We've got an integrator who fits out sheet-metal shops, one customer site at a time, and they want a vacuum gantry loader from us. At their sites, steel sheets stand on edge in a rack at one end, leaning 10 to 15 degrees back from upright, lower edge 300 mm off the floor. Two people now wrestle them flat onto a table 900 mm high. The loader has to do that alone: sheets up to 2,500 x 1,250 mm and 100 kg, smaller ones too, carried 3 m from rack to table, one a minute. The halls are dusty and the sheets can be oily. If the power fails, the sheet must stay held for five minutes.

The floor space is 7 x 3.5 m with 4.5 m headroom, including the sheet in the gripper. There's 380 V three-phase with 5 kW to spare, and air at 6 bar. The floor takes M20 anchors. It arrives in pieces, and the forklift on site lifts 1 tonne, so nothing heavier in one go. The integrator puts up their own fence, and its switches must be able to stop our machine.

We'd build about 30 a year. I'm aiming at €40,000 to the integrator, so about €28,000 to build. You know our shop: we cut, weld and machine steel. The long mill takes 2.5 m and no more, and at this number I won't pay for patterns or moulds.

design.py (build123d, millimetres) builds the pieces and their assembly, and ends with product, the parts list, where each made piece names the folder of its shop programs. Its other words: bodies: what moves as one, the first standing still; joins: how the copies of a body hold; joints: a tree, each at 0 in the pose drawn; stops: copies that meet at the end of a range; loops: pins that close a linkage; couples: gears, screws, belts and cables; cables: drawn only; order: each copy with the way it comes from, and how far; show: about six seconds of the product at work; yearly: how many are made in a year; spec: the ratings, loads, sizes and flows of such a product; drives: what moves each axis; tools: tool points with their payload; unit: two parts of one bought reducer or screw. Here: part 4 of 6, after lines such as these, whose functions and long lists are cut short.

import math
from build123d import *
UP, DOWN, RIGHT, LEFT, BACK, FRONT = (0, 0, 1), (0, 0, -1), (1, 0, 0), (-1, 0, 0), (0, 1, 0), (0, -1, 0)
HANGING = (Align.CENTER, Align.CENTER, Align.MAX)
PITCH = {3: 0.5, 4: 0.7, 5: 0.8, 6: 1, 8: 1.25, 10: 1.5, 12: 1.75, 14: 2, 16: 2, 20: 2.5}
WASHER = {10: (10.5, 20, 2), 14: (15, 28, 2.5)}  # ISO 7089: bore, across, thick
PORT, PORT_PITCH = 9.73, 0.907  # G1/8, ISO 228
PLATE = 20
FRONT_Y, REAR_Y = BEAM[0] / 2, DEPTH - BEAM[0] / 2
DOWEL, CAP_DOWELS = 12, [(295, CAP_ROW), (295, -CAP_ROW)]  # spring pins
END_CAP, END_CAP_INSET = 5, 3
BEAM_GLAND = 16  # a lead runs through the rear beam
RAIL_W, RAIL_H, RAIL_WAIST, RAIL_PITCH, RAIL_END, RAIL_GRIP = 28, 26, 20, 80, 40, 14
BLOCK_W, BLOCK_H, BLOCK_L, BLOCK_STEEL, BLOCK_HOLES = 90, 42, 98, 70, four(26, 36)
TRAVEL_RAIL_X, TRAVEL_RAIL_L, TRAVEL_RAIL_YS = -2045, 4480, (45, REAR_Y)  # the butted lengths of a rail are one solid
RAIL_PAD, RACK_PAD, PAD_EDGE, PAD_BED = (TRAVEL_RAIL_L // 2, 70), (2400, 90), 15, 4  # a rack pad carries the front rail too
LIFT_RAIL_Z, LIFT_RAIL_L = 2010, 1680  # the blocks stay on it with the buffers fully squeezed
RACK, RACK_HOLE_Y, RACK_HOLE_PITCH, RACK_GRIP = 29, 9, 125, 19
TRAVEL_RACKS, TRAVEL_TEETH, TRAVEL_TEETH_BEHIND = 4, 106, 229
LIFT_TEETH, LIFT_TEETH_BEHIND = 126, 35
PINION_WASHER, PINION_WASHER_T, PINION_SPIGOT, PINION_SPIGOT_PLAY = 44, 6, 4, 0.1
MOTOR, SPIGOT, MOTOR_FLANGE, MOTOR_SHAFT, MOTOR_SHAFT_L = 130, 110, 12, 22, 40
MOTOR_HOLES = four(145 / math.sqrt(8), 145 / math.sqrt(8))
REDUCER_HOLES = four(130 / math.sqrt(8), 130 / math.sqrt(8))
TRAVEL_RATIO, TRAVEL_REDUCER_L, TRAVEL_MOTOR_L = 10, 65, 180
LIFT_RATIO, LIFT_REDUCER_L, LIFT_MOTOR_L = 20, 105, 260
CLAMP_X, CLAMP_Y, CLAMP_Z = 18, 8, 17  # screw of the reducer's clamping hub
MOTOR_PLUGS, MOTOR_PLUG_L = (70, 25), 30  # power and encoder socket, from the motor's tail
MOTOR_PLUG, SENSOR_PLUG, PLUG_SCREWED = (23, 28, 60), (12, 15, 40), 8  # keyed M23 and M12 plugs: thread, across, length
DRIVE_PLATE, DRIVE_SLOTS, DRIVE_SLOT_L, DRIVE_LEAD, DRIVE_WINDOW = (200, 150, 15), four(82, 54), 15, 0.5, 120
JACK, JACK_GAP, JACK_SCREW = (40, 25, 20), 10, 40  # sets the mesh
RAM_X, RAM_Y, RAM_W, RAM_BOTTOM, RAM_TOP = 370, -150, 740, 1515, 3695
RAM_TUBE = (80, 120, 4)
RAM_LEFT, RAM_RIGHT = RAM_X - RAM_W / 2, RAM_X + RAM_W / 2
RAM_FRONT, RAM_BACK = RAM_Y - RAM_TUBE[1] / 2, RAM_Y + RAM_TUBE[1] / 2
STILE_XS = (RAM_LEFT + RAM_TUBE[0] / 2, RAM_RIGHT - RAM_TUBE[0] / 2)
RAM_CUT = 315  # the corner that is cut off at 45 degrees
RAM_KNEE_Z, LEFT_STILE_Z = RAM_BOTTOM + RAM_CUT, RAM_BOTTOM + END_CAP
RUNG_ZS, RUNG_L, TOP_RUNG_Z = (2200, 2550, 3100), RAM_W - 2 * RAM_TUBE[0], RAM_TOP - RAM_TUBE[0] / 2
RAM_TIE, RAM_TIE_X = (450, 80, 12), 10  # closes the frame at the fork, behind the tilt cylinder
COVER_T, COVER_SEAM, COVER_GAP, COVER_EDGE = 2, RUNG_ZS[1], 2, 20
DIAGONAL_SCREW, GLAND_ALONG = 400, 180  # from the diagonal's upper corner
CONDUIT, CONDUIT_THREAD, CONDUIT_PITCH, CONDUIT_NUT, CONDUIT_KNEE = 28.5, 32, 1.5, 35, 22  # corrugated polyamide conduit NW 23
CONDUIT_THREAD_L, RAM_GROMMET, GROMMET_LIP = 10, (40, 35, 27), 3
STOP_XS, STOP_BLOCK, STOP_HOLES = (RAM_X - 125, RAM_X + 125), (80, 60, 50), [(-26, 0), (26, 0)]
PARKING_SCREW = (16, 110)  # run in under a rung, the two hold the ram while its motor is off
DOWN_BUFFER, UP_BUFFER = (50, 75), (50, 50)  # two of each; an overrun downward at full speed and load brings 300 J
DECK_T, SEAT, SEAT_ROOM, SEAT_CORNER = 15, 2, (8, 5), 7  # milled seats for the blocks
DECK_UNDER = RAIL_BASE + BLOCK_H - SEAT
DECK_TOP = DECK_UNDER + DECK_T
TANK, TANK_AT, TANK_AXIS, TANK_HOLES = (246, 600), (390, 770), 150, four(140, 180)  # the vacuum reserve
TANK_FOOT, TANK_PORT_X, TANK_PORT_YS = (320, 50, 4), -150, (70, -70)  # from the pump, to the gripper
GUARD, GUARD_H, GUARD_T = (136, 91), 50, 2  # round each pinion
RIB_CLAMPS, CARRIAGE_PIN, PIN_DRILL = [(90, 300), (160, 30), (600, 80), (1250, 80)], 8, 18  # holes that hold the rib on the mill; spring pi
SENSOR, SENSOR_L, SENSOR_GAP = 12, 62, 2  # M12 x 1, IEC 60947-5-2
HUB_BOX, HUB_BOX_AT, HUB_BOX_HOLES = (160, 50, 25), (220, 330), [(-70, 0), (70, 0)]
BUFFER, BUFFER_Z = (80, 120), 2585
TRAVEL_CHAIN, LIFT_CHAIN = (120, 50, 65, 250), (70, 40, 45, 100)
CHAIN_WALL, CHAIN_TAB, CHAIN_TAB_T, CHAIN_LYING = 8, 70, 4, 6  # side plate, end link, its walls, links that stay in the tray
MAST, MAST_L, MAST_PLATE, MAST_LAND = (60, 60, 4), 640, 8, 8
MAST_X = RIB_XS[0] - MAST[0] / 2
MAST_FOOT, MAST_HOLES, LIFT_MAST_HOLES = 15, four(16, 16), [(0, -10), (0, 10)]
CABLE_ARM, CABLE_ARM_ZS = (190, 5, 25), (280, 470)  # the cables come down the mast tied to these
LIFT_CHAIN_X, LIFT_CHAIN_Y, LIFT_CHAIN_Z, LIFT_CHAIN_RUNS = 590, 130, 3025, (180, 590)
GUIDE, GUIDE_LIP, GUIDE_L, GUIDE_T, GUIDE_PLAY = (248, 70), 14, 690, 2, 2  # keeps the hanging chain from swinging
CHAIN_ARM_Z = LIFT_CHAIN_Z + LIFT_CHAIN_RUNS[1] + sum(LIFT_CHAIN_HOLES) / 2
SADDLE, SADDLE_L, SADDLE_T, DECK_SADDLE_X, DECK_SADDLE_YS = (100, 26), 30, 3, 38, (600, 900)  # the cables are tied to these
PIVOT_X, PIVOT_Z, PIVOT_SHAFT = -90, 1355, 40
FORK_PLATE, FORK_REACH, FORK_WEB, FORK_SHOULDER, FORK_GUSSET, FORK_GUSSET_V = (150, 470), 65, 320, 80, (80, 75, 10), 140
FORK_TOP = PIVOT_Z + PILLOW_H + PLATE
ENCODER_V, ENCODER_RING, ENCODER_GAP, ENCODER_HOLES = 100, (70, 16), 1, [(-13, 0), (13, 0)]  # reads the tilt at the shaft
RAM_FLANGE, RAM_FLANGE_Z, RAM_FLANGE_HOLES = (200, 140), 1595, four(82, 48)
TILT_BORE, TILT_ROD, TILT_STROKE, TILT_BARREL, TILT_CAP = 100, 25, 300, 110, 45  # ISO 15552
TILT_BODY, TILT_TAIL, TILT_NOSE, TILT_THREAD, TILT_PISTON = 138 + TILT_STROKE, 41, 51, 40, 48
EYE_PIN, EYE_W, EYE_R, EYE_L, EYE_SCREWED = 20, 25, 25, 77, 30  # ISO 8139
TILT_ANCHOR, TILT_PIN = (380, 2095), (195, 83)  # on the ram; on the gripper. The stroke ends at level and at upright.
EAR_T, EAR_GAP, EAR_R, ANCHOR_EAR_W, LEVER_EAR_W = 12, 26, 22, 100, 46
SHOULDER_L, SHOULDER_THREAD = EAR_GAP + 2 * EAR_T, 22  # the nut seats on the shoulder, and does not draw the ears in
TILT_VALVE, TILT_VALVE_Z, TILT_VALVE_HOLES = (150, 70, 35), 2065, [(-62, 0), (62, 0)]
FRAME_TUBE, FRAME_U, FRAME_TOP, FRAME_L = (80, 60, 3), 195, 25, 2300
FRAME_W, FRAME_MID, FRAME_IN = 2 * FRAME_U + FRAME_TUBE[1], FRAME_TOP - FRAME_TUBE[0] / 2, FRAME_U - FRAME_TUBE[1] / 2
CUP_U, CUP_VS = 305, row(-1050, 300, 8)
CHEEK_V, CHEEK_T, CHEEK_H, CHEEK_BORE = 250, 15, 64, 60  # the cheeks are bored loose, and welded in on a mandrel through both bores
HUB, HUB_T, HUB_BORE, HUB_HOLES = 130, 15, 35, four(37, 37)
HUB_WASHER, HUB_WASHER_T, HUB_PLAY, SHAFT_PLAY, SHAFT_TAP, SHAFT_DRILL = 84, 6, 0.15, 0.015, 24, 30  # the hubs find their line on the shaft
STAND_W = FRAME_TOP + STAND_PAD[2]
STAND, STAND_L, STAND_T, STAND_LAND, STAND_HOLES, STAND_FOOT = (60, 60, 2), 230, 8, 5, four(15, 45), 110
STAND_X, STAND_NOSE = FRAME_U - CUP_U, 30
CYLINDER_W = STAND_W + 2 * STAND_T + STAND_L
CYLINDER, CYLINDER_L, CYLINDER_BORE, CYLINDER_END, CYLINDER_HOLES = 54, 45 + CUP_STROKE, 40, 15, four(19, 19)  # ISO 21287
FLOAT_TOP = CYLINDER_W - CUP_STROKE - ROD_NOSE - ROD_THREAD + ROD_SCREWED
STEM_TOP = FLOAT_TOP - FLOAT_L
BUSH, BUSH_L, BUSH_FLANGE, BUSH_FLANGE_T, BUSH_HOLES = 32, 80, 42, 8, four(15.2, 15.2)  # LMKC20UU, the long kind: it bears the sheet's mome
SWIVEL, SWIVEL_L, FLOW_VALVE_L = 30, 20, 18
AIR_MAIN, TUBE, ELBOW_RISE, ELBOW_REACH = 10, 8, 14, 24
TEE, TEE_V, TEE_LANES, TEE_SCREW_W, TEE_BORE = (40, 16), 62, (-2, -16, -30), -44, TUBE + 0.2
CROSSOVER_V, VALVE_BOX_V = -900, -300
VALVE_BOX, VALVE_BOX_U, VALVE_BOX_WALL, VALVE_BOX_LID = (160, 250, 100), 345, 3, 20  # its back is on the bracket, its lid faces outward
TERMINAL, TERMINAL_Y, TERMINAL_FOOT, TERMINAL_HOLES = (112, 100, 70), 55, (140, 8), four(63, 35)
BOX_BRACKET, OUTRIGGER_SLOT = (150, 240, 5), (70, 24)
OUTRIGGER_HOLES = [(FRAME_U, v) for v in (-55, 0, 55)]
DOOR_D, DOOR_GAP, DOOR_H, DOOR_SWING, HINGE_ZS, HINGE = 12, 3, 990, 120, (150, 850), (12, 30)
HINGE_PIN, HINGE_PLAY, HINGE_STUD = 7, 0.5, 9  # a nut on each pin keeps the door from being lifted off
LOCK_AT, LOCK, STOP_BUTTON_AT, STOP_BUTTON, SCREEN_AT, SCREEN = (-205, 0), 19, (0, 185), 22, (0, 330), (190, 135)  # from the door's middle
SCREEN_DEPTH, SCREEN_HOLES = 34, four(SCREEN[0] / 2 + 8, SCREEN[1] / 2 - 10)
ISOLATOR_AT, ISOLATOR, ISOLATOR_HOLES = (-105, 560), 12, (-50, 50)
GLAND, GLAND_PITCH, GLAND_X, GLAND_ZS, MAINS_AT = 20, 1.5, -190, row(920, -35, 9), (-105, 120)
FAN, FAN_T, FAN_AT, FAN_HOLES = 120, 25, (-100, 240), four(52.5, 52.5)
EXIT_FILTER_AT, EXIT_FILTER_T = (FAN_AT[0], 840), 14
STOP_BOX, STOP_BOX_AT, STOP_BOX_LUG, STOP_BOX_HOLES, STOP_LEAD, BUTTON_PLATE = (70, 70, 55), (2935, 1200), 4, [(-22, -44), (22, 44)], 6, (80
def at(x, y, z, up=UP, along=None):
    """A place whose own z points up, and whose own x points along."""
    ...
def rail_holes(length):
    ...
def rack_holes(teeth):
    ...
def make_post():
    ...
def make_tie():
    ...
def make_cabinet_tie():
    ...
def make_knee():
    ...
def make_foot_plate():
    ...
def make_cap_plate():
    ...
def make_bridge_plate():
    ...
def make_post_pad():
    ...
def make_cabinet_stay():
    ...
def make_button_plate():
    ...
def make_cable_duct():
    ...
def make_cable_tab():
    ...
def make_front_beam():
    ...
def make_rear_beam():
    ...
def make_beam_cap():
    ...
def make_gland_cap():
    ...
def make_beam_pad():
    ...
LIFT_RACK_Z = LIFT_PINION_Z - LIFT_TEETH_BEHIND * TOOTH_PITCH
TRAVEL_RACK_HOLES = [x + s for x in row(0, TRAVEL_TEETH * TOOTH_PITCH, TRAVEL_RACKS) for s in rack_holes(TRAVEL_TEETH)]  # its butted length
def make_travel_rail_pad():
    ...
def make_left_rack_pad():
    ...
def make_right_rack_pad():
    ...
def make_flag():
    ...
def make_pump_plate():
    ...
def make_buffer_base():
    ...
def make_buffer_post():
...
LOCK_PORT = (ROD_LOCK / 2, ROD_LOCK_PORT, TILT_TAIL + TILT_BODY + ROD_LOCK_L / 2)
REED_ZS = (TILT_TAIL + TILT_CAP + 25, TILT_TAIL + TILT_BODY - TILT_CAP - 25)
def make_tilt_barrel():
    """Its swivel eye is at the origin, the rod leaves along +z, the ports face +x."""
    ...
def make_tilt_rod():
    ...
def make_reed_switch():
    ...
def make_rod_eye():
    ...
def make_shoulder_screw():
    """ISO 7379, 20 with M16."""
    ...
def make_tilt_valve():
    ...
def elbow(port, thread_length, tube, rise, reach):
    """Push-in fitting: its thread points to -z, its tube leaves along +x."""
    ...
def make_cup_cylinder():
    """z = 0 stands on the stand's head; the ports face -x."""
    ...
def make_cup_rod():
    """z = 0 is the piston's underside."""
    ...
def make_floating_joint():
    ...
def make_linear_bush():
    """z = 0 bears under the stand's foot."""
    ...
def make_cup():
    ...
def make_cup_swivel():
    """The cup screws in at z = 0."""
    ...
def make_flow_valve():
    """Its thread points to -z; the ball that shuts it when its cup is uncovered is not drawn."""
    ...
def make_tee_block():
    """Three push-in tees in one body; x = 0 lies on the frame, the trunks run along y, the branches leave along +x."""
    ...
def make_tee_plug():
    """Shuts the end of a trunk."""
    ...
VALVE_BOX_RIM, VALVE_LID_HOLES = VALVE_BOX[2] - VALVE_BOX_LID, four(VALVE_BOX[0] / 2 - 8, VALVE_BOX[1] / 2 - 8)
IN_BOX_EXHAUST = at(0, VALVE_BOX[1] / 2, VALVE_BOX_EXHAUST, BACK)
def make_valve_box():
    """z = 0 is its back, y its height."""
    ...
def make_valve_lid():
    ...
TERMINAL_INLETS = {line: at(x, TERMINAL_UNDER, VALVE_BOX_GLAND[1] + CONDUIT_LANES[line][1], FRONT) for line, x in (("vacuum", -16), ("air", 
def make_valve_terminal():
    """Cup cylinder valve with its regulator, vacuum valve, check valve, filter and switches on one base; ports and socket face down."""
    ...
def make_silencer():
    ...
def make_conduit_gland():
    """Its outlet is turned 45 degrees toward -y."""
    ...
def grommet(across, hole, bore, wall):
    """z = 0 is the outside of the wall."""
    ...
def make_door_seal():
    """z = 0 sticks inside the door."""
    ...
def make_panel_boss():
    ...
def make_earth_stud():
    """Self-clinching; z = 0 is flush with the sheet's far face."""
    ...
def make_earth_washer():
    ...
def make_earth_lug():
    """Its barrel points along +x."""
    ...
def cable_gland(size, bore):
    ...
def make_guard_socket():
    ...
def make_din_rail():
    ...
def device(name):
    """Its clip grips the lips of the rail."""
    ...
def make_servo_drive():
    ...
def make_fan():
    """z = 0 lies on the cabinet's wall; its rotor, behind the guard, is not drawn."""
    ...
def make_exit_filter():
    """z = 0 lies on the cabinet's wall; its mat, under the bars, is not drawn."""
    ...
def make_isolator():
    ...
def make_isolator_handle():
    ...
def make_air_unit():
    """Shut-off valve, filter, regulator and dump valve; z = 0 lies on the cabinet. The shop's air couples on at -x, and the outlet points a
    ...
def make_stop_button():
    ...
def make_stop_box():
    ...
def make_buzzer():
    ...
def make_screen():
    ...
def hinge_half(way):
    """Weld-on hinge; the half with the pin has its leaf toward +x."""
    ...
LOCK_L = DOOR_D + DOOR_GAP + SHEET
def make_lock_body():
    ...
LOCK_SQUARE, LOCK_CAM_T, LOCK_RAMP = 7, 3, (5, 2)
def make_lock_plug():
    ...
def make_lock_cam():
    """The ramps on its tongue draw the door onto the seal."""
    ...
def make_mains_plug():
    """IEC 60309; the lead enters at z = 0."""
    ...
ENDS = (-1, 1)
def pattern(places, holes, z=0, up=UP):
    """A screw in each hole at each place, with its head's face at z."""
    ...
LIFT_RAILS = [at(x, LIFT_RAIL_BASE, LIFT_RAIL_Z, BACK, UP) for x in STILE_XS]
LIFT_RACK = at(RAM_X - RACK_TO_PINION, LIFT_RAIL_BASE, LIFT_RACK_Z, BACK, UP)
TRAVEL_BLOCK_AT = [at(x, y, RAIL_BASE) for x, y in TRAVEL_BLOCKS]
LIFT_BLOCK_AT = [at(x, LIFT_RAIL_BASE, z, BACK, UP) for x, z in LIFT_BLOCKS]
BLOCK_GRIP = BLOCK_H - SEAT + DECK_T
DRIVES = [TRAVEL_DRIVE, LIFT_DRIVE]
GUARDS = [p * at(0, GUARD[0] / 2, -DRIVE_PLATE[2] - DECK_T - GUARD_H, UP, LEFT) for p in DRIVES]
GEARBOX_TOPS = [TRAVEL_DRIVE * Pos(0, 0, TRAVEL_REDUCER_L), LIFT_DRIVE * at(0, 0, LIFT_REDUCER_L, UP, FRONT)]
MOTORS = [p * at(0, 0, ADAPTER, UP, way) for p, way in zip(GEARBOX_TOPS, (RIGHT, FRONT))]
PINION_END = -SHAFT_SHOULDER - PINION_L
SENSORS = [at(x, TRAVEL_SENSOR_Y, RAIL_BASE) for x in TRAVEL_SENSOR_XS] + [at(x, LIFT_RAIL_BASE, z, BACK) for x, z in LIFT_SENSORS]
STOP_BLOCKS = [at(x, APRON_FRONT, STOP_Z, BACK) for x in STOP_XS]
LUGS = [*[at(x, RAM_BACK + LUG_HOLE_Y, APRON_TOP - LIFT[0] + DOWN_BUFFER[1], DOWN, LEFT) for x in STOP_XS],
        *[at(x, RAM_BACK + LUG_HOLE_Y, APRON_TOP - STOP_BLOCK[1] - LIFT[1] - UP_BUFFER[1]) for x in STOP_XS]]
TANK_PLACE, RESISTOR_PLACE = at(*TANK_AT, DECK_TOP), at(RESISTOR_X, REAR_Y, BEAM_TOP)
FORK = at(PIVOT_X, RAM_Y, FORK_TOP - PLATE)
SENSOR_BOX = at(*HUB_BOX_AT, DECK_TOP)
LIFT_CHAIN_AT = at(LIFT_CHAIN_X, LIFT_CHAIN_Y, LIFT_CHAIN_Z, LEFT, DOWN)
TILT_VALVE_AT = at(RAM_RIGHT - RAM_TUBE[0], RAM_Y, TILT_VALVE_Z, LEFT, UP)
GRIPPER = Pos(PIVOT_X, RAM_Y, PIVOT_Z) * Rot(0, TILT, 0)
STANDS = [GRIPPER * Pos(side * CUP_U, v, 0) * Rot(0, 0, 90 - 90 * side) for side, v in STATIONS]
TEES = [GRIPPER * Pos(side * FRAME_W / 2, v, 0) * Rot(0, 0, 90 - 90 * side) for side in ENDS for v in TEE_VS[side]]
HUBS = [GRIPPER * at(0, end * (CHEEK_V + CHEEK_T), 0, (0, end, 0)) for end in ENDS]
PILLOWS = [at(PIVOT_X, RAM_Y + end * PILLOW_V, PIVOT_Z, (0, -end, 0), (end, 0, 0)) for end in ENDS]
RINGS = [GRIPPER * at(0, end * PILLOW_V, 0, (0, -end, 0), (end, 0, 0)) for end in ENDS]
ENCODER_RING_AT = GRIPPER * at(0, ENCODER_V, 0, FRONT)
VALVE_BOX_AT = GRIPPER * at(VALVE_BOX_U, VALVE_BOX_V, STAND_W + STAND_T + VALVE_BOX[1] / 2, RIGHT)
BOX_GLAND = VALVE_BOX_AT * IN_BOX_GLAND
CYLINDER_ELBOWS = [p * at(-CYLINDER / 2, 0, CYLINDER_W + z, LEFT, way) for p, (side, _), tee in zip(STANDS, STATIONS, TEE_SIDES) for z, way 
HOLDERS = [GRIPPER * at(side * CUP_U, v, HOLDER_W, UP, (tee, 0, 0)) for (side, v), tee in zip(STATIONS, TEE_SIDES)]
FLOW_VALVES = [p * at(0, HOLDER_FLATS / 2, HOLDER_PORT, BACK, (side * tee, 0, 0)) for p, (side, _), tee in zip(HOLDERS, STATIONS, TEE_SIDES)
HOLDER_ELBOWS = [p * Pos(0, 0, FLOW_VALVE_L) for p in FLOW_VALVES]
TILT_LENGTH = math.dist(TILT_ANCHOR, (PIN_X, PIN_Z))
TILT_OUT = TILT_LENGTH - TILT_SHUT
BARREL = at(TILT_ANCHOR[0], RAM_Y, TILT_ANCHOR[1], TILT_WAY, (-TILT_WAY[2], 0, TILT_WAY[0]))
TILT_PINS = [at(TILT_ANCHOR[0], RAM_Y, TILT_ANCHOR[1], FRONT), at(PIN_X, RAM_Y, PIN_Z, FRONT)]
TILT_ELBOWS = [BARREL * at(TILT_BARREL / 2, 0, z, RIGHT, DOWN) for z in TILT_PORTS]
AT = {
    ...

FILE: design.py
    "Mast foot": [at(MAST_X, REAR_Y, DECK_TOP)],
    "Travel mast": [at(MAST_X, REAR_Y, DECK_TOP + MAST_FOOT)],
    "Mast plate": [at(MAST_X, REAR_Y, DECK_TOP + MAST_L)],
    "Cable arm": [at(MAST_X - MAST[0] / 2, REAR_Y - MAST[1] / 2, DECK_TOP + z) for z in CABLE_ARM_ZS],
    "Lift mast": [at(*LIFT_MAST_AT, DECK_TOP)],
    "Mast screw": pattern([at(0, 0, DECK_UNDER)], MAST_SCREWS, 0, DOWN),
    "Vacuum tank": [TANK_PLACE],
    "Tank screw": pattern([TANK_PLACE], TANK_HOLES, TANK_FOOT[2]),
    "Chain guide": [at(LIFT_CHAIN_X - LIFT_CHAIN[0] / 2 - GUIDE_T - GUIDE_PLAY, LIFT_CHAIN_Y, DECK_TOP, UP, FRONT)],
    "Pinion guard": GUARDS,
    "Guard floor": [p * Pos(0, 0, -GUARD_T) for p in GUARDS],
    "Cable saddle": [at(DECK_SADDLE_X, y, DECK_TOP + SADDLE[1], BACK) for y in DECK_SADDLE_YS],
    "Jack block": [p * at(0, DRIVE_PLATE[1] / 2 + JACK_GAP + JACK[2], -DRIVE_PLATE[2], FRONT) for p in DRIVES],
    "Jack screw": [p * at(0, DRIVE_PLATE[1] / 2 + JACK_SCREW, -DRIVE_PLATE[2] / 3, BACK) for p in DRIVES],
    "Jack nut": [p * at(0, DRIVE_PLATE[1] / 2 + JACK_GAP + JACK[2], -DRIVE_PLATE[2] / 3, BACK) for p in DRIVES],
    "Ball block": TRAVEL_BLOCK_AT + LIFT_BLOCK_AT,
    "Block screw": pattern(TRAVEL_BLOCK_AT + LIFT_BLOCK_AT, BLOCK_HOLES, BLOCK_GRIP),
    "Stop block": STOP_BLOCKS,
    "Stop screw": pattern(STOP_BLOCKS, STOP_HOLES, DECK_T),
    "Parking screw": pattern(STOP_BLOCKS, [(0, 0)], PARKING_SCREW[1] - STOP_BLOCK[2]),
    "Parking nut": pattern(STOP_BLOCKS, [(0, 0)], DECK_T),
    "Sensor": [p * Pos(0, 0, SENSOR_GAP) for p in SENSORS],
    "Sensor nut": [p * Pos(0, 0, BLOCK_GRIP) for p in SENSORS],
    "Sensor box": [SENSOR_BOX],
    "Sensor box screw": pattern([SENSOR_BOX], HUB_BOX_HOLES, HUB_BOX[2]),
    "Sensor plug": [SENSOR_BOX * p for p in BOX_SOCKETS],
    "Lift chain": [LIFT_CHAIN_AT],
    "Lift chain end": [LIFT_CHAIN_AT * Pos(-run, side * LIFT_CHAIN[3]) for run, side in zip(LIFT_CHAIN_RUNS, ENDS)],
    "Drive plate": DRIVES,
    "Drive plate washer": pattern(DRIVES, DRIVE_SLOTS),
    "Drive plate screw": pattern(DRIVES, DRIVE_SLOTS, WASHER[10][2]),
    "Reducer screw": pattern(DRIVES, REDUCER_HOLES, -DRIVE_PLATE[2], DOWN),
    "Travel reducer": DRIVES[:1], "Travel reducer output": DRIVES[:1], "Travel reducer input": GEARBOX_TOPS[:1], "Travel reducer adapter": GEARBOX_TOPS[:1],
    "Lift reducer": DRIVES[1:], "Lift reducer output": DRIVES[1:], "Lift reducer input": GEARBOX_TOPS[1:], "Lift reducer adapter": GEARBOX_TOPS[1:],
    "Travel motor": MOTORS[:1], "Travel rotor": MOTORS[:1], "Lift motor": MOTORS[1:], "Lift rotor": MOTORS[1:],
    "Clamp screw": [p * at(CLAMP_X, CLAMP_Y, CLAMP_Z, BACK) for p in GEARBOX_TOPS],
    "Motor screw": pattern(MOTORS, MOTOR_HOLES, MOTOR_FLANGE),
    "Motor plug": [p * at(0, MOTOR / 2 + MOTOR_PLUG_L - PLUG_SCREWED, length - back, BACK) for p, length in zip(MOTORS, (TRAVEL_MOTOR_L, LIFT_MOTOR_L)) for back in MOTOR_PLUGS],
    "Key": [p * Pos(0, 0, KEY_Z) for p in DRIVES],
    "Pinion": [p * Pos(0, 0, PINION_END) for p in DRIVES],
    "Pinion washer": pattern(DRIVES, [(0, 0)], PINION_END - PINION_WASHER_T, DOWN),
    "Pinion screw": pattern(DRIVES, [(0, 0)], PINION_END - PINION_WASHER_T, DOWN),

    "Left stile": [at(STILE_XS[0], RAM_Y, LEFT_STILE_Z)],
    "Right stile": [at(STILE_XS[1], RAM_Y, RAM_KNEE_Z)],
    "Diagonal": [DIAGONAL],
    "Top rung": [at(RAM_X, RAM_Y, TOP_RUNG_Z) * Rot(0, -90, 0)],
    "Rung": [at(RAM_X, RAM_Y, z) * Rot(0, -90, 0) for z in RUNG_ZS],
    "Stile cap": [at(STILE_XS[0], RAM_Y, RAM_BOTTOM)],
    "Diagonal cap": [at(RAM_RIGHT - RAM_CUT + END_CAP - DIAGONAL_END / 2, RAM_Y, RAM_BOTTOM)],
    "Ram tie": [at(RAM_TIE_X, RAM_BACK, RAM_FLANGE_Z, BACK)],
    "Lift rail pad": LIFT_RAILS,
    "Lift rack pad": [LIFT_RACK * Pos(RUNG_ZS[0] - LIFT_RACK_Z, RACK_HOLE_Y, 0)],
    "Stop lug": LUGS,
    "Chain arm": [at(LIFT_CHAIN_SIDE, RAM_BACK, CHAIN_ARM_Z, RIGHT)],
    "Ram saddle": [at(LIFT_CHAIN_X, RAM_BACK + SADDLE[1], z, UP, LEFT) for z in RUNG_ZS],
    "Ram flange": [at(RAM_LEFT - PLATE, RAM_Y, RAM_FLANGE_Z, RIGHT)],
    "Anchor ear": [TILT_PINS[0] * Rot(0, 0, 180) * Pos(0, 0, z) for z in (EAR_GAP / 2, -SHOULDER_L / 2)],
    "Lift rail": LIFT_RAILS,
    "Lift rail screw": pattern(LIFT_RAILS, [(x, 0) for x in rail_holes(LIFT_RAIL_L)], RAIL_GRIP),
    "Lift rack": [LIFT_RACK],
    "Lift rack screw": pattern([LIFT_RACK], [(x, RACK_HOLE_Y) for x in rack_holes(LIFT_TEETH)], RACK_GRIP),
    "Lift buffer": LUGS[:2],
    "Top buffer": LUGS[2:],
    "Upper cover": [at(0, RAM_FRONT, COVER_SEAM + COVER_GAP / 2, FRONT)],
    "Lower cover": [at(0, RAM_FRONT, RAM_BOTTOM, FRONT)],
    "Cover screw": [at(x, RAM_FRONT - COVER_T, z, FRONT) for x, z in UPPER_SCREWS + LOWER_SCREWS],
    "Tilt valve": [TILT_VALVE_AT],
    "Tilt valve screw": pattern([TILT_VALVE_AT], TILT_VALVE_HOLES, TILT_VALVE[2]),
    "Ram gland": [DIAGONAL * at(HALF_TUBE, 0, -GLAND_ALONG, RIGHT)],
    "Ram grommet": [DIAGONAL * at(-HALF_TUBE, 0, -GLAND_ALONG, LEFT)],
    "Fork plate": [FORK],
    "Fork web": [at(RAM_LEFT - 2 * PLATE, RAM_Y, FORK_TOP, RIGHT)],
    "Fork gusset": [at(RAM_LEFT - 2 * PLATE, RAM_Y + end * FORK_GUSSET_V - FORK_GUSSET[2] / 2, FORK_TOP, BACK, LEFT) for end in ENDS],
    "Fork screw": pattern([at(RAM_LEFT, RAM_Y, RAM_FLANGE_Z, RIGHT)], RAM_FLANGE_HOLES),
    "Pillow block": PILLOWS,
    "Pillow washer": pattern([FORK], PILLOW_HOLES, PLATE),
    "Pillow screw": pattern([FORK], PILLOW_HOLES, PLATE + WASHER[14][2]),
    "Encoder head": [FORK * Pos(0, ENCODER_V, 0)],
    "Encoder screw": pattern([FORK * Pos(0, ENCODER_V, 0)], ENCODER_HOLES, PLATE),
    "Tilt barrel": [BARREL],
    "Tilt rod": [BARREL * Pos(0, 0, TILT_TAIL + TILT_CAP + TILT_OUT)],
    "Reed switch": [BARREL * Pos(*TIE_RODS[2], z) for z in REED_ZS],
    "Tilt elbow": TILT_ELBOWS,
    "Lock elbow": [BARREL * at(*LOCK_PORT, RIGHT, DOWN)],
    "Rod eye": [BARREL * Pos(0, 0, TILT_LENGTH)],

    "Rod eye nut": [BARREL * Pos(0, 0, TILT_LENGTH - EYE_L - 10)],
    "Shoulder screw": [p * Pos(0, 0, SHOULDER_L / 2) for p in TILT_PINS],
    "Shoulder nut": [p * at(0, 0, -SHOULDER_L / 2, DOWN) for p in TILT_PINS],

    "Left beam": [GRIPPER * at(-FRAME_U, 0, FRAME_MID, UP, LEFT)],
    "Right beam": [GRIPPER * at(FRAME_U, 0, FRAME_MID)],
    "End beam": [GRIPPER * at(0, end * (FRAME_L - FRAME_TUBE[1]) / 2, FRAME_MID, UP, (0, end, 0)) for end in ENDS],
    "Stand pad": [GRIPPER * at(side * FRAME_U, 0, FRAME_TOP, UP, (side, 0, 0)) for side in ENDS],
    "Cheek": [GRIPPER * at(0, v, 0, FRONT) for v in (-CHEEK_V, CHEEK_V + CHEEK_T)],
    "Lever ear": [GRIPPER * at(TILT_PIN[0], v, TILT_PIN[1], FRONT) for v in (-EAR_GAP / 2, SHOULDER_L / 2)],
    "Pivot shaft": [GRIPPER * at(0, 0, 0, BACK)],
    "Pillow ring": RINGS,
    "Encoder ring": [ENCODER_RING_AT],
    "Ring screw": [p * at(0, -PIVOT_SHAFT / 2 - 8, z, FRONT) for p, z in zip([*RINGS, ENCODER_RING_AT], (RING_SCREW, RING_SCREW, 0))],
    "Pivot hub": HUBS,
    "Hub screw": pattern(HUBS, HUB_HOLES, HUB_T),
    "Hub washer": pattern(HUBS, [(0, 0)], HUB_T),
    "Shaft screw": pattern(HUBS, [(0, 0)], HUB_T + HUB_WASHER_T),
    "Stand foot": [p * Pos(0, 0, STAND_W) for p in STANDS],
    "Stand post": [p * Pos(STAND_X, 0, STAND_W + STAND_T) for p in STANDS],
    "Stand head": [p * Pos(0, 0, CYLINDER_W - STAND_T) for p in STANDS],
    "Stand screw": pattern([p * Pos(STAND_X, 0, 0) for p in STANDS], STAND_HOLES, STAND_W + STAND_T),
    "Linear bush": [p * BUSH_TURN * Pos(0, 0, STAND_W) for p in STANDS],
    "Bush screw": pattern([p * BUSH_TURN for p in STANDS], BUSH_HOLES, STAND_W - BUSH_FLANGE_T, DOWN),
    "Cup cylinder": [p * Pos(0, 0, CYLINDER_W) for p in STANDS],
    "Cylinder screw": pattern(STANDS, CYLINDER_HOLES, CYLINDER_W - STAND_T, DOWN),
    "Cylinder elbow": CYLINDER_ELBOWS,
    "Cup rod": [p * Pos(0, 0, CYLINDER_W + CYLINDER_END) for p in STANDS],
    "Rod nut": [p * Pos(0, 0, FLOAT_TOP) for p in STANDS],
    "Floating joint": [p * Pos(0, 0, FLOAT_TOP) for p in STANDS],
    "Stem": [p * Pos(0, 0, STEM_TOP) for p in STANDS],
    "Cup holder": HOLDERS,
    "Flow valve": FLOW_VALVES,
    "Holder elbow": HOLDER_ELBOWS,
    "Cup swivel": pattern(HOLDERS, [(0, 0)], -SWIVEL_L),
    "Cup": pattern(HOLDERS, [(0, 0)], -SWIVEL_L),
    "Tee block": TEES,
    "Tee screw": [p * at(4, 0, TEE_SCREW_W, RIGHT) for p in TEES],
    "Tee plug": [GRIPPER * at(side * (FRAME_W + TEE[1]) / 2, v + TEE_V + end * TEE[0] / 2, w, (0, end, 0)) for side in ENDS for v, end in ((CUP_VS[0], -1), (CUP_VS[-1], 1)) for w in TEE_LANES],
    "Outrigger": [GRIPPER * Pos(0, VALVE_BOX_V, STAND_W)],
    "Box bracket": [VALVE_BOX_AT * Pos(0, (BOX_BRACKET[1] - VALVE_BOX[1]) / 2, -BOX_BRACKET[2])],
    "Outrigger screw": pattern([GRIPPER * Pos(0, VALVE_BOX_V, STAND_W)], OUTRIGGER_HOLES, STAND_T),
    "Valve box": [VALVE_BOX_AT],
    "Valve terminal": [VALVE_BOX_AT],
    "Valve terminal screw": pattern([VALVE_BOX_AT * Pos(0, TERMINAL_Y)], TERMINAL_HOLES, VALVE_BOX_WALL + TERMINAL_FOOT[1]),
    "Terminal plug": [VALVE_BOX_AT * TERMINAL_INLETS["bus"]],
    "Silencer": [VALVE_BOX_AT * IN_BOX_EXHAUST],
    "Valve lid": [VALVE_BOX_AT * Pos(0, 0, VALVE_BOX_RIM)],
    "Lid screw": pattern([VALVE_BOX_AT], VALVE_LID_HOLES, VALVE_BOX[2] - 10),
    "Box gland": [BOX_GLAND],
    "Box gland nut": [BOX_GLAND * at(0, 0, -VALVE_BOX_WALL, DOWN)],
}


def copies(name, piece):
    return [place * piece for place in AT[name]]


if __name__ == "__main__":
    assembly = Compound(children=[
        *copies("Post", make_post()),  # Post
        *copies("Foot plate", make_foot_plate()),  # Foot plate
        *copies("Cap plate", make_cap_plate()),  # Cap plate
        *copies("Knee", make_knee()),  # Knee
        *copies("Post pad", make_post_pad()),  # Post pad
        *copies("Cabinet tie", make_cabinet_tie()),  # Cabinet tie
        *copies("Tie", make_tie()),  # Tie
        *copies("Cable duct", make_cable_duct()),  # Cable duct
        *copies("Cabinet stay", make_cabinet_stay()),  # Cabinet stay
        *copies("Button plate", make_button_plate()),  # Button plate
        *copies("Cable tab", make_cable_tab()),  # Cable tab
        *copies("Front beam", make_front_beam()),  # Front beam
        *copies("Rear beam", make_rear_beam()),  # Rear beam
        *copies("Beam cap", make_beam_cap()),  # Beam cap
        *copies("Gland cap", make_gland_cap()),  # Gland cap
        *copies("Beam gland", cable_gland(BEAM_GLAND, STOP_LEAD + 0.5)),  # Beam gland
        *copies("Bridge plate", make_bridge_plate()),  # Bridge plate
        *copies("Beam pad", make_beam_pad()),  # Beam pad
        *copies("Travel rail pad", make_travel_rail_pad()),  # Travel rail pad
        *copies("Left rack pad", make_left_rack_pad()),  # Left rack pad
        *copies("Right rack pad", make_right_rack_pad()),  # Right rack pad
        *copies("Levelling screw", pin(8, 12, HANGING)),  # Levelling screw
        *copies("Pad screw", cap_screw(8, 20)),  # Pad screw
        *copies("Front bed", resin_bed(RACK_PAD)),  # Front bed
        *copies("Rear bed", resin_bed(RAIL_PAD)),  # Rear bed
        *copies("Pump plate", make_pump_plate()),  # Pump plate
        *copies("Flag", make_flag()),  # Flag
        *copies("Joint dowel", spring_pin(DOWEL, 2 * PLATE, 2.5)),  # Joint dowel
        *copies("Joint screw", cap_screw(20, 40)),  # Joint screw
        *copies("Travel rail", rail(TRAVEL_RAIL_L)),  # Travel rail
        *copies("Travel rail screw", cap_screw(8, 25)),  # Travel rail screw
        *copies("Travel rack", rack(TRAVEL_RACKS * TRAVEL_TEETH, TRAVEL_RACK_HOLES)),  # Travel rack
        *copies("Travel rack screw", cap_screw(8, 30)),  # Travel rack screw
        *copies("Buffer base", make_buffer_base()),  # Buffer base
        *copies("Buffer post", make_buffer_post()),  # Buffer post
        *copies("Buffer gusset", make_buffer_gusset()),  # Buffer gusset
        *copies("Buffer screw", cap_screw(8, 25)),  # Buffer screw
        *copies("Travel buffer", buffer(*BUFFER, 12, 15, 2)),  # Travel buffer
        *copies("Tray bracket", make_tray_bracket()),  # Tray bracket
        *copies("Tray bracket screw", cap_screw(8, 16)),  # Tray bracket screw
        *copies("Tray", make_tray()),  # Tray
        *copies("Tray screw", button_screw(6, 8)),  # Tray screw
        *copies("Travel chain", chain_bend(TRAVEL_CHAIN, CHAIN_LYING)),  # Travel chain
        *copies("Travel chain end", make_travel_chain_end()),  # Travel chain end
        *copies("Chain screw", button_screw(6, 12)),  # Chain screw
        *copies("Vacuum pump", make_pump()),  # Vacuum pump
        *copies("Pump screw", cap_screw(8, 20)),  # Pump screw
        *copies("Braking resistor", make_resistor()),  # Braking resistor
        *copies("Resistor screw", cap_screw(6, 12)),  # Resistor screw
        *copies("Stop box", make_stop_box()),  # Stop box
        *copies("Stop box screw", cap_screw(5, 10)),  # Stop box screw
        *copies("Cabinet floor", make_cabinet_floor()),  # Cabinet floor
        *copies("Cabinet shell", make_cabinet_shell()),  # Cabinet shell
        *copies("Cabinet roof", make_cabinet_roof()),  # Cabinet roof
        *copies("Cabinet sill", make_cabinet_sill()),  # Cabinet sill
        *copies("Panel boss", make_panel_boss()),  # Panel boss
        *copies("Mounting panel", make_mounting_panel()),  # Mounting panel
        *copies("Boss screw", cap_screw(8, 16)),  # Boss screw
        *copies("Cabinet door", make_cabinet_door()),  # Cabinet door
        *copies("Door seal", make_door_seal()),  # Door seal
        *copies("Cabinet screw", cap_screw(5, 8)),  # Cabinet screw
        *copies("Stay screw", cap_screw(6, 16)),  # Stay screw
        *copies("Hinge pin", hinge_half(1)),  # Hinge pin
        *copies("Hinge socket", hinge_half(-1)),  # Hinge socket
        *copies("Hinge nut", stiff_nut(6, 10, 5.2, 1.8)),  # Hinge nut
        *copies("Lock body", make_lock_body()),  # Lock body
        *copies("Lock plug", make_lock_plug()),  # Lock plug
        *copies("Lock cam", make_lock_cam()),  # Lock cam
        *copies("Lock screw", button_screw(5, 10)),  # Lock screw
        *copies("Lock nut", nut(LOCK, 24, 4)),  # Lock nut
        *copies("Stop button", make_stop_button()),  # Stop button
        *copies("Stop button nut", nut(STOP_BUTTON, 28, 6)),  # Stop button nut
        *copies("Buzzer", make_buzzer()),  # Buzzer
        *copies("Touch screen", make_screen()),  # Touch screen
        *copies("Screen screw", cap_screw(4, 8)),  # Screen screw
        *copies("DIN rail", make_din_rail()),  # DIN rail
        *copies("Breaker", device("Breaker")),  # Breaker
        *copies("Control breaker", device("Control breaker")),  # Control breaker
        *copies("Contactor", device("Contactor")),  # Contactor
        *copies("Safety relay", device("Safety relay")),  # Safety relay
        *copies("Power supply", device("Power supply")),  # Power supply
        *copies("PLC", device("PLC")),  # PLC
        *copies("Bus feed", device("Bus feed")),  # Bus feed
        *copies("Terminal strip", device("Terminal strip")),  # Terminal strip
        *copies("Pump starter", device("Pump starter")),  # Pump starter
        *copies("Line filter", device("Line filter")),  # Line filter
        *copies("Servo drive", make_servo_drive()),  # Servo drive
        *copies("Panel screw", cap_screw(4, 8)),  # Panel screw
        *copies("Isolator", make_isolator()),  # Isolator
        *copies("Isolator handle", make_isolator_handle()),  # Isolator handle
        *copies("Isolator screw", cap_screw(5, 16)),  # Isolator screw
        *copies("Gland", cable_gland(GLAND, 13)),  # Gland
        *copies("Gland nut", nut(GLAND, 26, 5)),  # Gland nut
        *copies("Guard socket", make_guard_socket()),  # Guard socket
        *copies("Earth stud", make_earth_stud()),  # Earth stud
        *copies("Earth washer", make_earth_washer()),  # Earth washer
        *copies("Earth lug", make_earth_lug()),  # Earth lug
        *copies("Earth nut", nut(5, 8, 4.7)),  # Earth nut
        *copies("Earth screw", cap_screw(5, 8)),  # Earth screw
        *copies("Fan", make_fan()),  # Fan
        *copies("Exit filter", make_exit_filter()),  # Exit filter
        *copies("Fan screw", button_screw(4, 12)),  # Fan screw
        *copies("Mains plug", make_mains_plug()),  # Mains plug
        *copies("Air unit", make_air_unit()),  # Air unit
        *copies("Air unit screw", cap_screw(6, 12)),  # Air unit screw
        *copies("Deck", make_deck()),  # Deck
        *copies("Apron", make_apron()),  # Apron
        *copies("Rib", make_rib()),  # Rib
        *copies("Rib screw", cap_screw(10, 35)),  # Rib screw
        *copies("Apron screw", sunk_screw(10, 35)),  # Apron screw
        *copies("Edge screw", cap_screw(6, 30)),  # Edge screw
        *copies("Carriage pin", spring_pin(CARRIAGE_PIN, 2 * DECK_T, 1.5)),  # Carriage pin
        *copies("Mast foot", make_mast_foot()),  # Mast foot
        *copies("Travel mast", make_travel_mast()),  # Travel mast
        *copies("Mast plate", make_mast_plate()),  # Mast plate
        *copies("Cable arm", make_cable_arm()),  # Cable arm
        *copies("Lift mast", make_lift_mast()),  # Lift mast
        *copies("Mast screw", cap_screw(8, 30)),  # Mast screw
        *copies("Vacuum tank", make_vacuum_tank()),  # Vacuum tank
        *copies("Tank screw", cap_screw(8, 16)),  # Tank screw
        *copies("Chain guide", make_chain_guide()),  # Chain guide
        *copies("Pinion guard", make_pinion_guard()),  # Pinion guard
        *copies("Guard floor", make_guard_floor()),  # Guard floor
        *copies("Cable saddle", make_cable_saddle()),  # Cable saddle
        *copies("Jack block", make_jack_block()),  # Jack block
        *copies("Jack screw", hex_screw(8, JACK_SCREW)),  # Jack screw
        *copies("Jack nut", nut(8, 13, 6.8)),  # Jack nut
        *copies("Ball block", make_block()),  # Ball block
        *copies("Block screw", cap_screw(10, 25)),  # Block screw
        *copies("Stop block", make_stop_block()),  # Stop block
        *copies("Stop screw", cap_screw(10, 35)),  # Stop screw
        *copies("Parking screw", hex_screw(*PARKING_SCREW)),  # Parking screw
        *copies("Parking nut", nut(16, 24, 8)),  # Parking nut
        *copies("Sensor", make_sensor()),  # Sensor
        *copies("Sensor nut", nut(SENSOR, 17, 4)),  # Sensor nut
        *copies("Sensor box", make_sensor_box()),  # Sensor box
        *copies("Sensor box screw", cap_screw(5, 35)),  # Sensor box screw
        *copies("Sensor plug", plug(*SENSOR_PLUG)),  # Sensor plug
        *copies("Lift chain", chain_bend(LIFT_CHAIN)),  # Lift chain
        *copies("Lift chain end", make_lift_chain_end()),  # Lift chain end
        *copies("Drive plate", make_drive_plate()),  # Drive plate
        *copies("Drive plate washer", washer(10)),  # Drive plate washer
        *copies("Drive plate screw", cap_screw(10, 30)),  # Drive plate screw
        *copies("Reducer screw", cap_screw(8, 30)),  # Reducer screw
        *copies("Travel reducer", reducer(TRAVEL_REDUCER_L)),  # Travel reducer
        *copies("Travel reducer output", reducer_output(TRAVEL_REDUCER_L)),  # Travel reducer output
        *copies("Travel reducer input", reducer_input()),  # Travel reducer input
        *copies("Travel reducer adapter", reducer_adapter()),  # Travel reducer adapter
        *copies("Lift reducer", reducer(LIFT_REDUCER_L)),  # Lift reducer
        *copies("Lift reducer output", reducer_output(LIFT_REDUCER_L)),  # Lift reducer output
        *copies("Lift reducer input", reducer_input()),  # Lift reducer input
        *copies("Lift reducer adapter", reducer_adapter()),  # Lift reducer adapter
        *copies("Travel motor", motor(TRAVEL_MOTOR_L)),  # Travel motor
        *copies("Travel rotor", rotor(TRAVEL_MOTOR_L)),  # Travel rotor
        *copies("Lift motor", motor(LIFT_MOTOR_L)),  # Lift motor
        *copies("Lift rotor", rotor(LIFT_MOTOR_L)),  # Lift rotor
        *copies("Clamp screw", cap_screw(6, 20)),  # Clamp screw
        *copies("Motor screw", cap_screw(8, 30)),  # Motor screw
        *copies("Motor plug", plug(*MOTOR_PLUG)),  # Motor plug
        *copies("Key", make_key()),  # Key
        *copies("Pinion", make_pinion()),  # Pinion
        *copies("Pinion washer", make_pinion_washer()),  # Pinion washer
        *copies("Pinion screw", sunk_screw(12, 35)),  # Pinion screw
        *copies("Left stile", make_left_stile()),  # Left stile
        *copies("Right stile", make_right_stile()),  # Right stile
        *copies("Diagonal", make_diagonal()),  # Diagonal
        *copies("Top rung", make_top_rung()),  # Top rung
        *copies("Rung", make_rung()),  # Rung
        *copies("Stile cap", make_stile_cap()),  # Stile cap
        *copies("Diagonal cap", make_diagonal_cap()),  # Diagonal cap
        *copies("Ram tie", make_ram_tie()),  # Ram tie
        *copies("Lift rail pad", make_lift_rail_pad()),  # Lift rail pad
        *copies("Lift rack pad", make_lift_rack_pad()),  # Lift rack pad
        *copies("Stop lug", make_stop_lug()),  # Stop lug
        *copies("Chain arm", make_chain_arm()),  # Chain arm
        *copies("Ram saddle", make_cable_saddle()),  # Ram saddle
        *copies("Ram flange", make_ram_flange()),  # Ram flange
        *copies("Anchor ear", make_anchor_ear()),  # Anchor ear
        *copies("Lift rail", rail(LIFT_RAIL_L)),  # Lift rail
        *copies("Lift rail screw", cap_screw(8, 25)),  # Lift rail screw
        *copies("Lift rack", rack(LIFT_TEETH, rack_holes(LIFT_TEETH))),  # Lift rack
        *copies("Lift rack screw", cap_screw(8, 30)),  # Lift rack screw
        *copies("Lift buffer", buffer(*DOWN_BUFFER, 10, 18, 1)),  # Lift buffer
        *copies("Top buffer", buffer(*UP_BUFFER, 10, 18, 0)),  # Top buffer
        *copies("Upper cover", make_upper_cover()),  # Upper cover
        *copies("Lower cover", make_lower_cover()),  # Lower cover
        *copies("Cover screw", button_screw(4, 8)),  # Cover screw
        *copies("Tilt valve", make_tilt_valve()),  # Tilt valve
        *copies("Tilt valve screw", cap_screw(4, 40)),  # Tilt valve screw
        *copies("Ram gland", make_conduit_gland()),  # Ram gland
        *copies("Ram grommet", grommet(*RAM_GROMMET, RAM_TUBE[2])),  # Ram grommet
        *copies("Fork plate", make_fork_plate()),  # Fork plate
        *copies("Fork web", make_fork_web()),  # Fork web
        *copies("Fork gusset", make_fork_gusset()),  # Fork gusset
        *copies("Fork screw", cap_screw(12, 40)),  # Fork screw
        *copies("Pillow block", make_pillow_block()),  # Pillow block
        *copies("Pillow washer", washer(14)),  # Pillow washer
        *copies("Pillow screw", cap_screw(14, 40)),  # Pillow screw
        *copies("Encoder head", make_encoder_head()),  # Encoder head
        *copies("Encoder screw", cap_screw(4, 30)),  # Encoder screw
        *copies("Tilt barrel", make_tilt_barrel()),  # Tilt barrel
        *copies("Tilt rod", make_tilt_rod()),  # Tilt rod
        *copies("Reed switch", make_reed_switch()),  # Reed switch
        *copies("Tilt elbow", elbow(TILT_PORT, 10, AIR_MAIN, 20, 30)),  # Tilt elbow
        *copies("Lock elbow", elbow(PORT, 5.5, TUBE, ELBOW_RISE, ELBOW_REACH)),  # Lock elbow
        *copies("Rod eye", make_rod_eye()),  # Rod eye
        *copies("Rod eye nut", nut(20, 30, 10)),  # Rod eye nut
        *copies("Shoulder screw", make_shoulder_screw()),  # Shoulder screw
        *copies("Shoulder nut", stiff_nut(16, 24, 14.8, 4.8)),  # Shoulder nut
        *copies("Left beam", make_left_beam()),  # Left beam
        *copies("Right beam", make_right_beam()),  # Right beam
        *copies("End beam", make_end_beam()),  # End beam
        *copies("Stand pad", make_stand_pad()),  # Stand pad
        *copies("Cheek", make_cheek()),  # Cheek
        *copies("Lever ear", make_lever_ear()),  # Lever ear
        *copies("Pivot shaft", make_pivot_shaft()),  # Pivot shaft
        *copies("Pillow ring", make_pillow_ring()),  # Pillow ring
        *copies("Encoder ring", make_encoder_ring()),  # Encoder ring
        *copies("Ring screw", pin(8, 8, HANGING)),  # Ring screw
        *copies("Pivot hub", make_pivot_hub()),  # Pivot hub
        *copies("Hub screw", cap_screw(8, 30)),  # Hub screw
        *copies("Hub washer", make_hub_washer()),  # Hub washer
        *copies("Shaft screw", cap_screw(12, 25)),  # Shaft screw
        *copies("Stand foot", make_stand_foot()),  # Stand foot
        *copies("Stand post", make_stand_post()),  # Stand post
        *copies("Stand head", make_stand_head()),  # Stand head
        *copies("Stand screw", cap_screw(6, 16)),  # Stand screw
        *copies("Linear bush", make_linear_bush()),  # Linear bush
        *copies("Bush screw", cap_screw(5, 16)),  # Bush screw
        *copies("Cup cylinder", make_cup_cylinder()),  # Cup cylinder
        *copies("Cylinder screw", cap_screw(6, 20)),  # Cylinder screw
        *copies("Cylinder elbow", elbow(PORT, 5.5, TUBE, ELBOW_RISE, ELBOW_REACH)),  # Cylinder elbow
        *copies("Cup rod", make_cup_rod()),  # Cup rod
        *copies("Rod nut", nut(10, 16, 5)),  # Rod nut
        *copies("Floating joint", make_floating_joint()),  # Floating joint
        *copies("Stem", make_stem()),  # Stem
        *copies("Cup holder", make_cup_holder()),  # Cup holder
        *copies("Flow valve", make_flow_valve()),  # Flow valve
        *copies("Holder elbow", elbow(PORT, 5.5, TUBE, ELBOW_RISE, ELBOW_REACH)),  # Holder elbow
        *copies("Cup swivel", make_cup_swivel()),  # Cup swivel
        *copies("Cup", make_cup()),  # Cup
        *copies("Tee block", make_tee_block()),  # Tee block
        *copies("Tee screw", cap_screw(3, 8)),  # Tee screw
        *copies("Tee plug", make_tee_plug()),  # Tee plug
        *copies("Outrigger", make_outrigger()),  # Outrigger
        *copies("Box bracket", make_box_bracket()),  # Box bracket
        *copies("Outrigger screw", cap_screw(6, 16)),  # Outrigger screw
        *copies("Valve box", make_valve_box()),  # Valve box
        *copies("Valve terminal", make_valve_terminal()),  # Valve terminal
        *copies("Valve terminal screw", cap_screw(5, 16)),  # Valve terminal screw
        *copies("Terminal plug", plug(*SENSOR_PLUG)),  # Terminal plug
        *copies("Silencer", make_silencer()),  # Silencer
        *copies("Valve lid", make_valve_lid()),  # Valve lid
        *copies("Lid screw", cap_screw(4, 20)),  # Lid screw
        *copies("Box gland", make_conduit_gland()),  # Box gland
        *copies("Box gland nut", nut(CONDUIT_THREAD, 41, 6)),  # Box gland nut
    ])


# The product

STEEL, SHEET_STEEL = "mild steel S235", "steel DC01"
WHITE, GREY, YELLOW = "#cdd1ca paint", "#b9bcb8 paint", "#f2a900 paint"
ZINC, BLACKED, BLACK, MOTOR_BLACK = "zinc steel", "blackened steel", "black plastic", "#22252e paint"
TRAVEL_MOTOR = "AC servo motor 1.5 kW 380 V, 4.8 N m at 3000 rpm, absolute encoder, brake 10 N m 24 V"
LIFT_MOTOR = "AC servo motor 3 kW 380 V, 9.8 N m at 3000 rpm, absolute encoder, brake 20 N m 24 V"
TRAVEL_REDUCER = f"planetary reducer size 115, {TRAVEL_RATIO}:1"
LIFT_REDUCER = f"planetary reducer size 115, {LIFT_RATIO}:1"
TILT_CYLINDER = "air cylinder ISO 15552 100 x 300, cushioned, with a rod lock that shuts without air, swivel eye and two reed switches, each with a tie-rod clip"
CUP_CYLINDER = "air cylinder ISO 21287 40 x 150"
PILLOW_BLOCK = "tapped-base pillow block bearing UCPA208, sealed"


def made(name, material, finish, **more):
    return {"folder": name.lower().replace(" ", "_"), "material": material, "finish": finish, **more}


def bought(name, finish, grams, **more):
    return {"bought": name, "finish": finish, "grams": grams, **more}


def screw(name, finish=BLACKED):
    return {"bought": name, "finish": finish}


def thread(male, size, pitch, start, end):
    return {"male": male, "d": size, "pitch": pitch, "from": [0, 0, start], "to": [0, 0, end]}


def side_thread(size, pitch, start, end):
    return {"male": False, "d": size, "pitch": pitch, "from": start, "to": end}


def socket_thread(place, plug_size):
    return {"male": True, "d": plug_size[0], "pitch": 1, "from": list(place.position), "to": list((place * Pos(0, 0, PLUG_SCREWED)).position)}


def tapped(size, holes, start, end):
    return [side_thread(size, PITCH[size], (x, y, start), (x, y, end)) for x, y in holes]


PIECES = {
    "Post": made("Post", STEEL, WHITE),
    "Foot plate": made("Foot plate", STEEL, WHITE),
    "Cap plate": made("Cap plate", STEEL, WHITE),
    "Knee": made("Knee", STEEL, WHITE),
    "Post pad": made("Post pad", STEEL, WHITE),
    "Cabinet tie": made("Cabinet tie", STEEL, WHITE),
    "Tie": made("Tie", STEEL, WHITE),
    "Cable duct": made("Cable duct", SHEET_STEEL, WHITE),
    "Cabinet stay": made("Cabinet stay", STEEL, WHITE),
    "Button plate": made("Button plate", STEEL, WHITE),
    "Cable tab": made("Cable tab", SHEET_STEEL, WHITE),
    "Front beam": made("Front beam", STEEL, WHITE),
    "Rear beam": made("Rear beam", STEEL, WHITE),
    "Beam cap": made("Beam cap", STEEL, WHITE),
    "Gland cap": made("Gland cap", STEEL, WHITE, threads=[thread(False, BEAM_GLAND, GLAND_PITCH, 0, END_CAP)]),
    "Beam gland": bought("cable gland M16x1.5", BLACK, 8, threads=[thread(True, BEAM_GLAND, GLAND_PITCH, 0, -9)]),
    "Bridge plate": made("Bridge plate", STEEL, WHITE),
    "Beam pad": made("Beam pad", STEEL, WHITE),
    "Travel rail pad": made("Travel rail pad", STEEL, WHITE),
    "Left rack pad": made("Left rack pad", STEEL, WHITE),
    "Right rack pad": made("Right rack pad", STEEL, WHITE),
    "Levelling screw": screw("ISO4026 M8x12"),
    "Pad screw": screw("ISO4762 M8x20"),
    "Front bed": bought("epoxy chocking resin, poured", "#b9bcb8 plastic", 2700, material="epoxy resin"),
    "Rear bed": bought("epoxy chocking resin, poured", "#b9bcb8 plastic", 2000, material="epoxy resin"),
    "Pump plate": made("Pump plate", STEEL, WHITE),
    "Flag": made("Flag", STEEL, WHITE),
    "Joint dowel": bought("spring pin ISO 8752 12 x 40", BLACKED, 23, material="spring steel"),
    "Joint screw": screw("ISO4762 M20x40"),
    "Travel rail": bought("profile rail HGR30 x 4480, in butted lengths of 1600 and 2880", "steel", 20000, material="hardened steel"),
    "Travel rail screw": screw("ISO4762 M8x25"),
    "Travel rack": bought("hardened spur rack, module 3, 29 x 29, four lengths of 106 teeth", BLACKED, 22700, material="hardened steel"),
    "Travel rack screw": screw("ISO4762 M8x30"),
    "Buffer base": made("Buffer base", STEEL, WHITE),
    "Buffer post": made("Buffer post", STEEL, WHITE),
    "Buffer gusset": made("Buffer gusset", STEEL, WHITE),
    "Buffer screw": screw("ISO4762 M8x25"),
    "Travel buffer": bought("polyurethane buffer 80 x 120, stud M12", "#e01428 plastic", 450, threads=[thread(True, 12, 1.75, 0, -15)], material="polyurethane"),
    "Tray bracket": made("Tray bracket", STEEL, WHITE),
    "Tray bracket screw": screw("ISO4762 M8x16"),
    "Tray": made("Tray", SHEET_STEEL, WHITE),
    "Tray screw": screw("ISO7380 M6x8", ZINC),
    "Travel chain": bought("energy chain 100 x 35, R250, 3.1 m", BLACK, 4400, material="PA6-GF30"),
    "Travel chain end": bought("end bracket with strain relief for an energy chain 100 x 35", BLACK, 120, material="PA6-GF30"),
    "Chain screw": screw("ISO7380 M6x12", ZINC),
    "Vacuum pump": bought("dry vane vacuum pump 8 m3/h, 380 V 370 W, with check valve and thermal cut-out", "#4a4f58 paint", 11500),
    "Pump screw": screw("ISO4762 M8x20"),
    "Braking resistor": bought("braking resistor 80 ohm 600 W in a slotted guard, with thermal switch", ZINC, 2600),
    "Resistor screw": screw("ISO4762 M6x12"),
    "Stop box": bought("emergency stop button in a box with cable gland, 2 NC, 24 V", "red plastic", 220),
    "Stop box screw": screw("ISO4762 M5x10"),
    "Cabinet floor": made("Cabinet floor", SHEET_STEEL, WHITE),
    "Cabinet shell": made("Cabinet shell", SHEET_STEEL, WHITE),
    "Cabinet roof": made("Cabinet roof", SHEET_STEEL, WHITE),
    "Cabinet sill": made("Cabinet sill", SHEET_STEEL, WHITE),
    "Panel boss": bought("weld boss M8, 16 x 22", WHITE, 28, threads=[thread(False, 8, 1.25, 0, -16)], material="mild steel S235"),
    "Mounting panel": made("Mounting panel", STEEL, ZINC),
    "Boss screw": screw("ISO4762 M8x16"),
    "Cabinet door": made("Cabinet door", SHEET_STEEL, WHITE),
    "Door seal": bought("hollow door seal 12 x 17, self-adhesive", "black rubber", 260, material="rubber EPDM"),
    "Cabinet screw": screw("ISO4762 M5x8"),
    "Stay screw": screw("ISO4762 M6x16"),
    "Hinge pin": bought("weld-on hinge 60 with a stop at 120 degrees, pin half with stud M6", WHITE, 45, material="mild steel S235", threads=[thread(True, 6, 1, HINGE[1] + HINGE_PLAY, HINGE[1] + HINGE_PLAY + HINGE_STUD)]),
    "Hinge socket": bought("weld-on hinge 60, socket half", WHITE, 30, material="mild steel S235"),
    "Hinge nut": {"bought": "ISO7040 M6"},
    "Lock body": bought("quarter-turn cam lock", "chrome", 35, threads=[thread(True, LOCK, 1, 0, 2 - LOCK_L)]),
    "Lock plug": bought("quarter-turn cam lock", "chrome", 20, threads=tapped(5, [(0, 0)], 0.2 - LOCK_L - LOCK_CAM_T, 13 - LOCK_L - LOCK_CAM_T)),
    "Lock cam": bought("cam for a quarter-turn lock", ZINC, 16, material="steel"),
    "Lock screw": screw("ISO7380 M5x10", ZINC),
    "Lock nut": bought("lock nut M19x1", ZINC, 6, threads=[thread(False, LOCK, 1, 0, 4)]),
    "Stop button": bought("emergency stop button 22 mm, 2 NC, 24 V", "red plastic", 70, threads=[thread(True, STOP_BUTTON, 1, 0, -14)]),
    "Stop button nut": bought("ring nut M22x1", BLACK, 3, threads=[thread(False, STOP_BUTTON, 1, 0, 6)]),
    "Buzzer": bought("flashing buzzer 22 mm, 24 V 1 W", "#e08a10 plastic", 40, threads=[thread(True, STOP_BUTTON, 1, 0, -14)]),
    "Touch screen": bought("touch screen 7 inch, 24 V 10 W", BLACK, 700, threads=tapped(4, SCREEN_HOLES, 0, 8)),
    "Screen screw": screw("ISO4762 M4x8"),
    "DIN rail": bought("DIN rail TH35 x 7.5 x 400", ZINC, 140, material="steel"),
    "Breaker": bought("circuit breaker 3-pole C16, 400 V, with rail clip", "light grey plastic", 360),
    "Control breaker": bought("circuit breaker 2-pole C2, 400 V, with rail clip", "light grey plastic", 240),
    "Contactor": bought("contactor 25 A 400 V, coil 24 V, with rail clip", "light grey plastic", 450),
    "Safety relay": bought("safety relay, three two-channel inputs, instant and delayed contacts, 24 V, with rail clip", "light grey plastic", 350),
    "Power supply": bought("power supply 380 V to 24 V 240 W with capacitor back-up, with rail clip", "light grey plastic", 1000),
    "PLC": bought("PLC with two pulse axes and fieldbus, 24 V 15 W, with rail clip", "light grey plastic", 550),
    "Bus feed": bought("fieldbus power feed with separate fused 24 V for sensors and for valves, with rail clip", "light grey plastic", 130),
    "Terminal strip": bought("terminal strip 6 mm2 with earth terminals, with rail clip", "light grey plastic", 400),
    "Pump starter": bought("motor starter 1.2 A 400 V with overload and short-circuit trip, coil 24 V, with rail clip", "light grey plastic", 380),
    "Line filter": bought("line filter 3-phase 20 A, with rail clip", "light grey plastic", 900),
    "Servo drive": bought("servo drive 380 V 3 kW, 24 A peak, with safe torque off, brake output, and a braking chopper for its own or an outside resistor", "dark grey plastic", 2700),
    "Panel screw": screw("ISO4762 M4x8"),
    "Isolator": bought("isolator switch 3-pole 32 A 400 V", "dark grey plastic", 300, threads=tapped(5, [(0, y) for y in ISOLATOR_HOLES], 0, -14)),
    "Isolator handle": bought("lockable side handle for an isolator", "#7a2a2a plastic", 90),
    "Isolator screw": screw("ISO4762 M5x16"),
    "Gland": bought("cable gland M20x1.5", BLACK, 12, threads=[thread(True, GLAND, GLAND_PITCH, 0, -9)]),
    "Gland nut": bought("gland lock nut M20x1.5", BLACK, 2, threads=[thread(False, GLAND, GLAND_PITCH, 0, 5)]),
    "Guard socket": bought("panel socket M12, 8-pole, keyed, IEC 61076-2-101, with thread M20x1.5", "chrome", 25, threads=[thread(True, GLAND, GLAND_PITCH, 0, -9)]),
    "Earth stud": {"bought": "STUD M5x12"},
    "Earth washer": bought("serrated lock washer DIN 6798 A 5.3", ZINC, 0.3, material="spring steel"),
    "Earth lug": bought("ring lug M5 for a 2.5 mm2 earth wire", ZINC, 2, material="copper"),
    "Earth nut": {"bought": "ISO4032 M5"},
    "Earth screw": screw("ISO4762 M5x8"),
    "Fan": bought("filter fan 120 x 25 with finger guard, 24 V 5 W", BLACK, 220, threads=tapped(4, FAN_HOLES, 0, FAN_T)),

    "Exit filter": bought("exit filter 120 with its mat", BLACK, 70, threads=tapped(4, FAN_HOLES, 0, EXIT_FILTER_T)),
    "Fan screw": screw("ISO7380 M4x12", ZINC),
    "Mains plug": bought("mains plug IEC 60309, 5-pole, 400 V 16 A", "#a02828 plastic", 260),
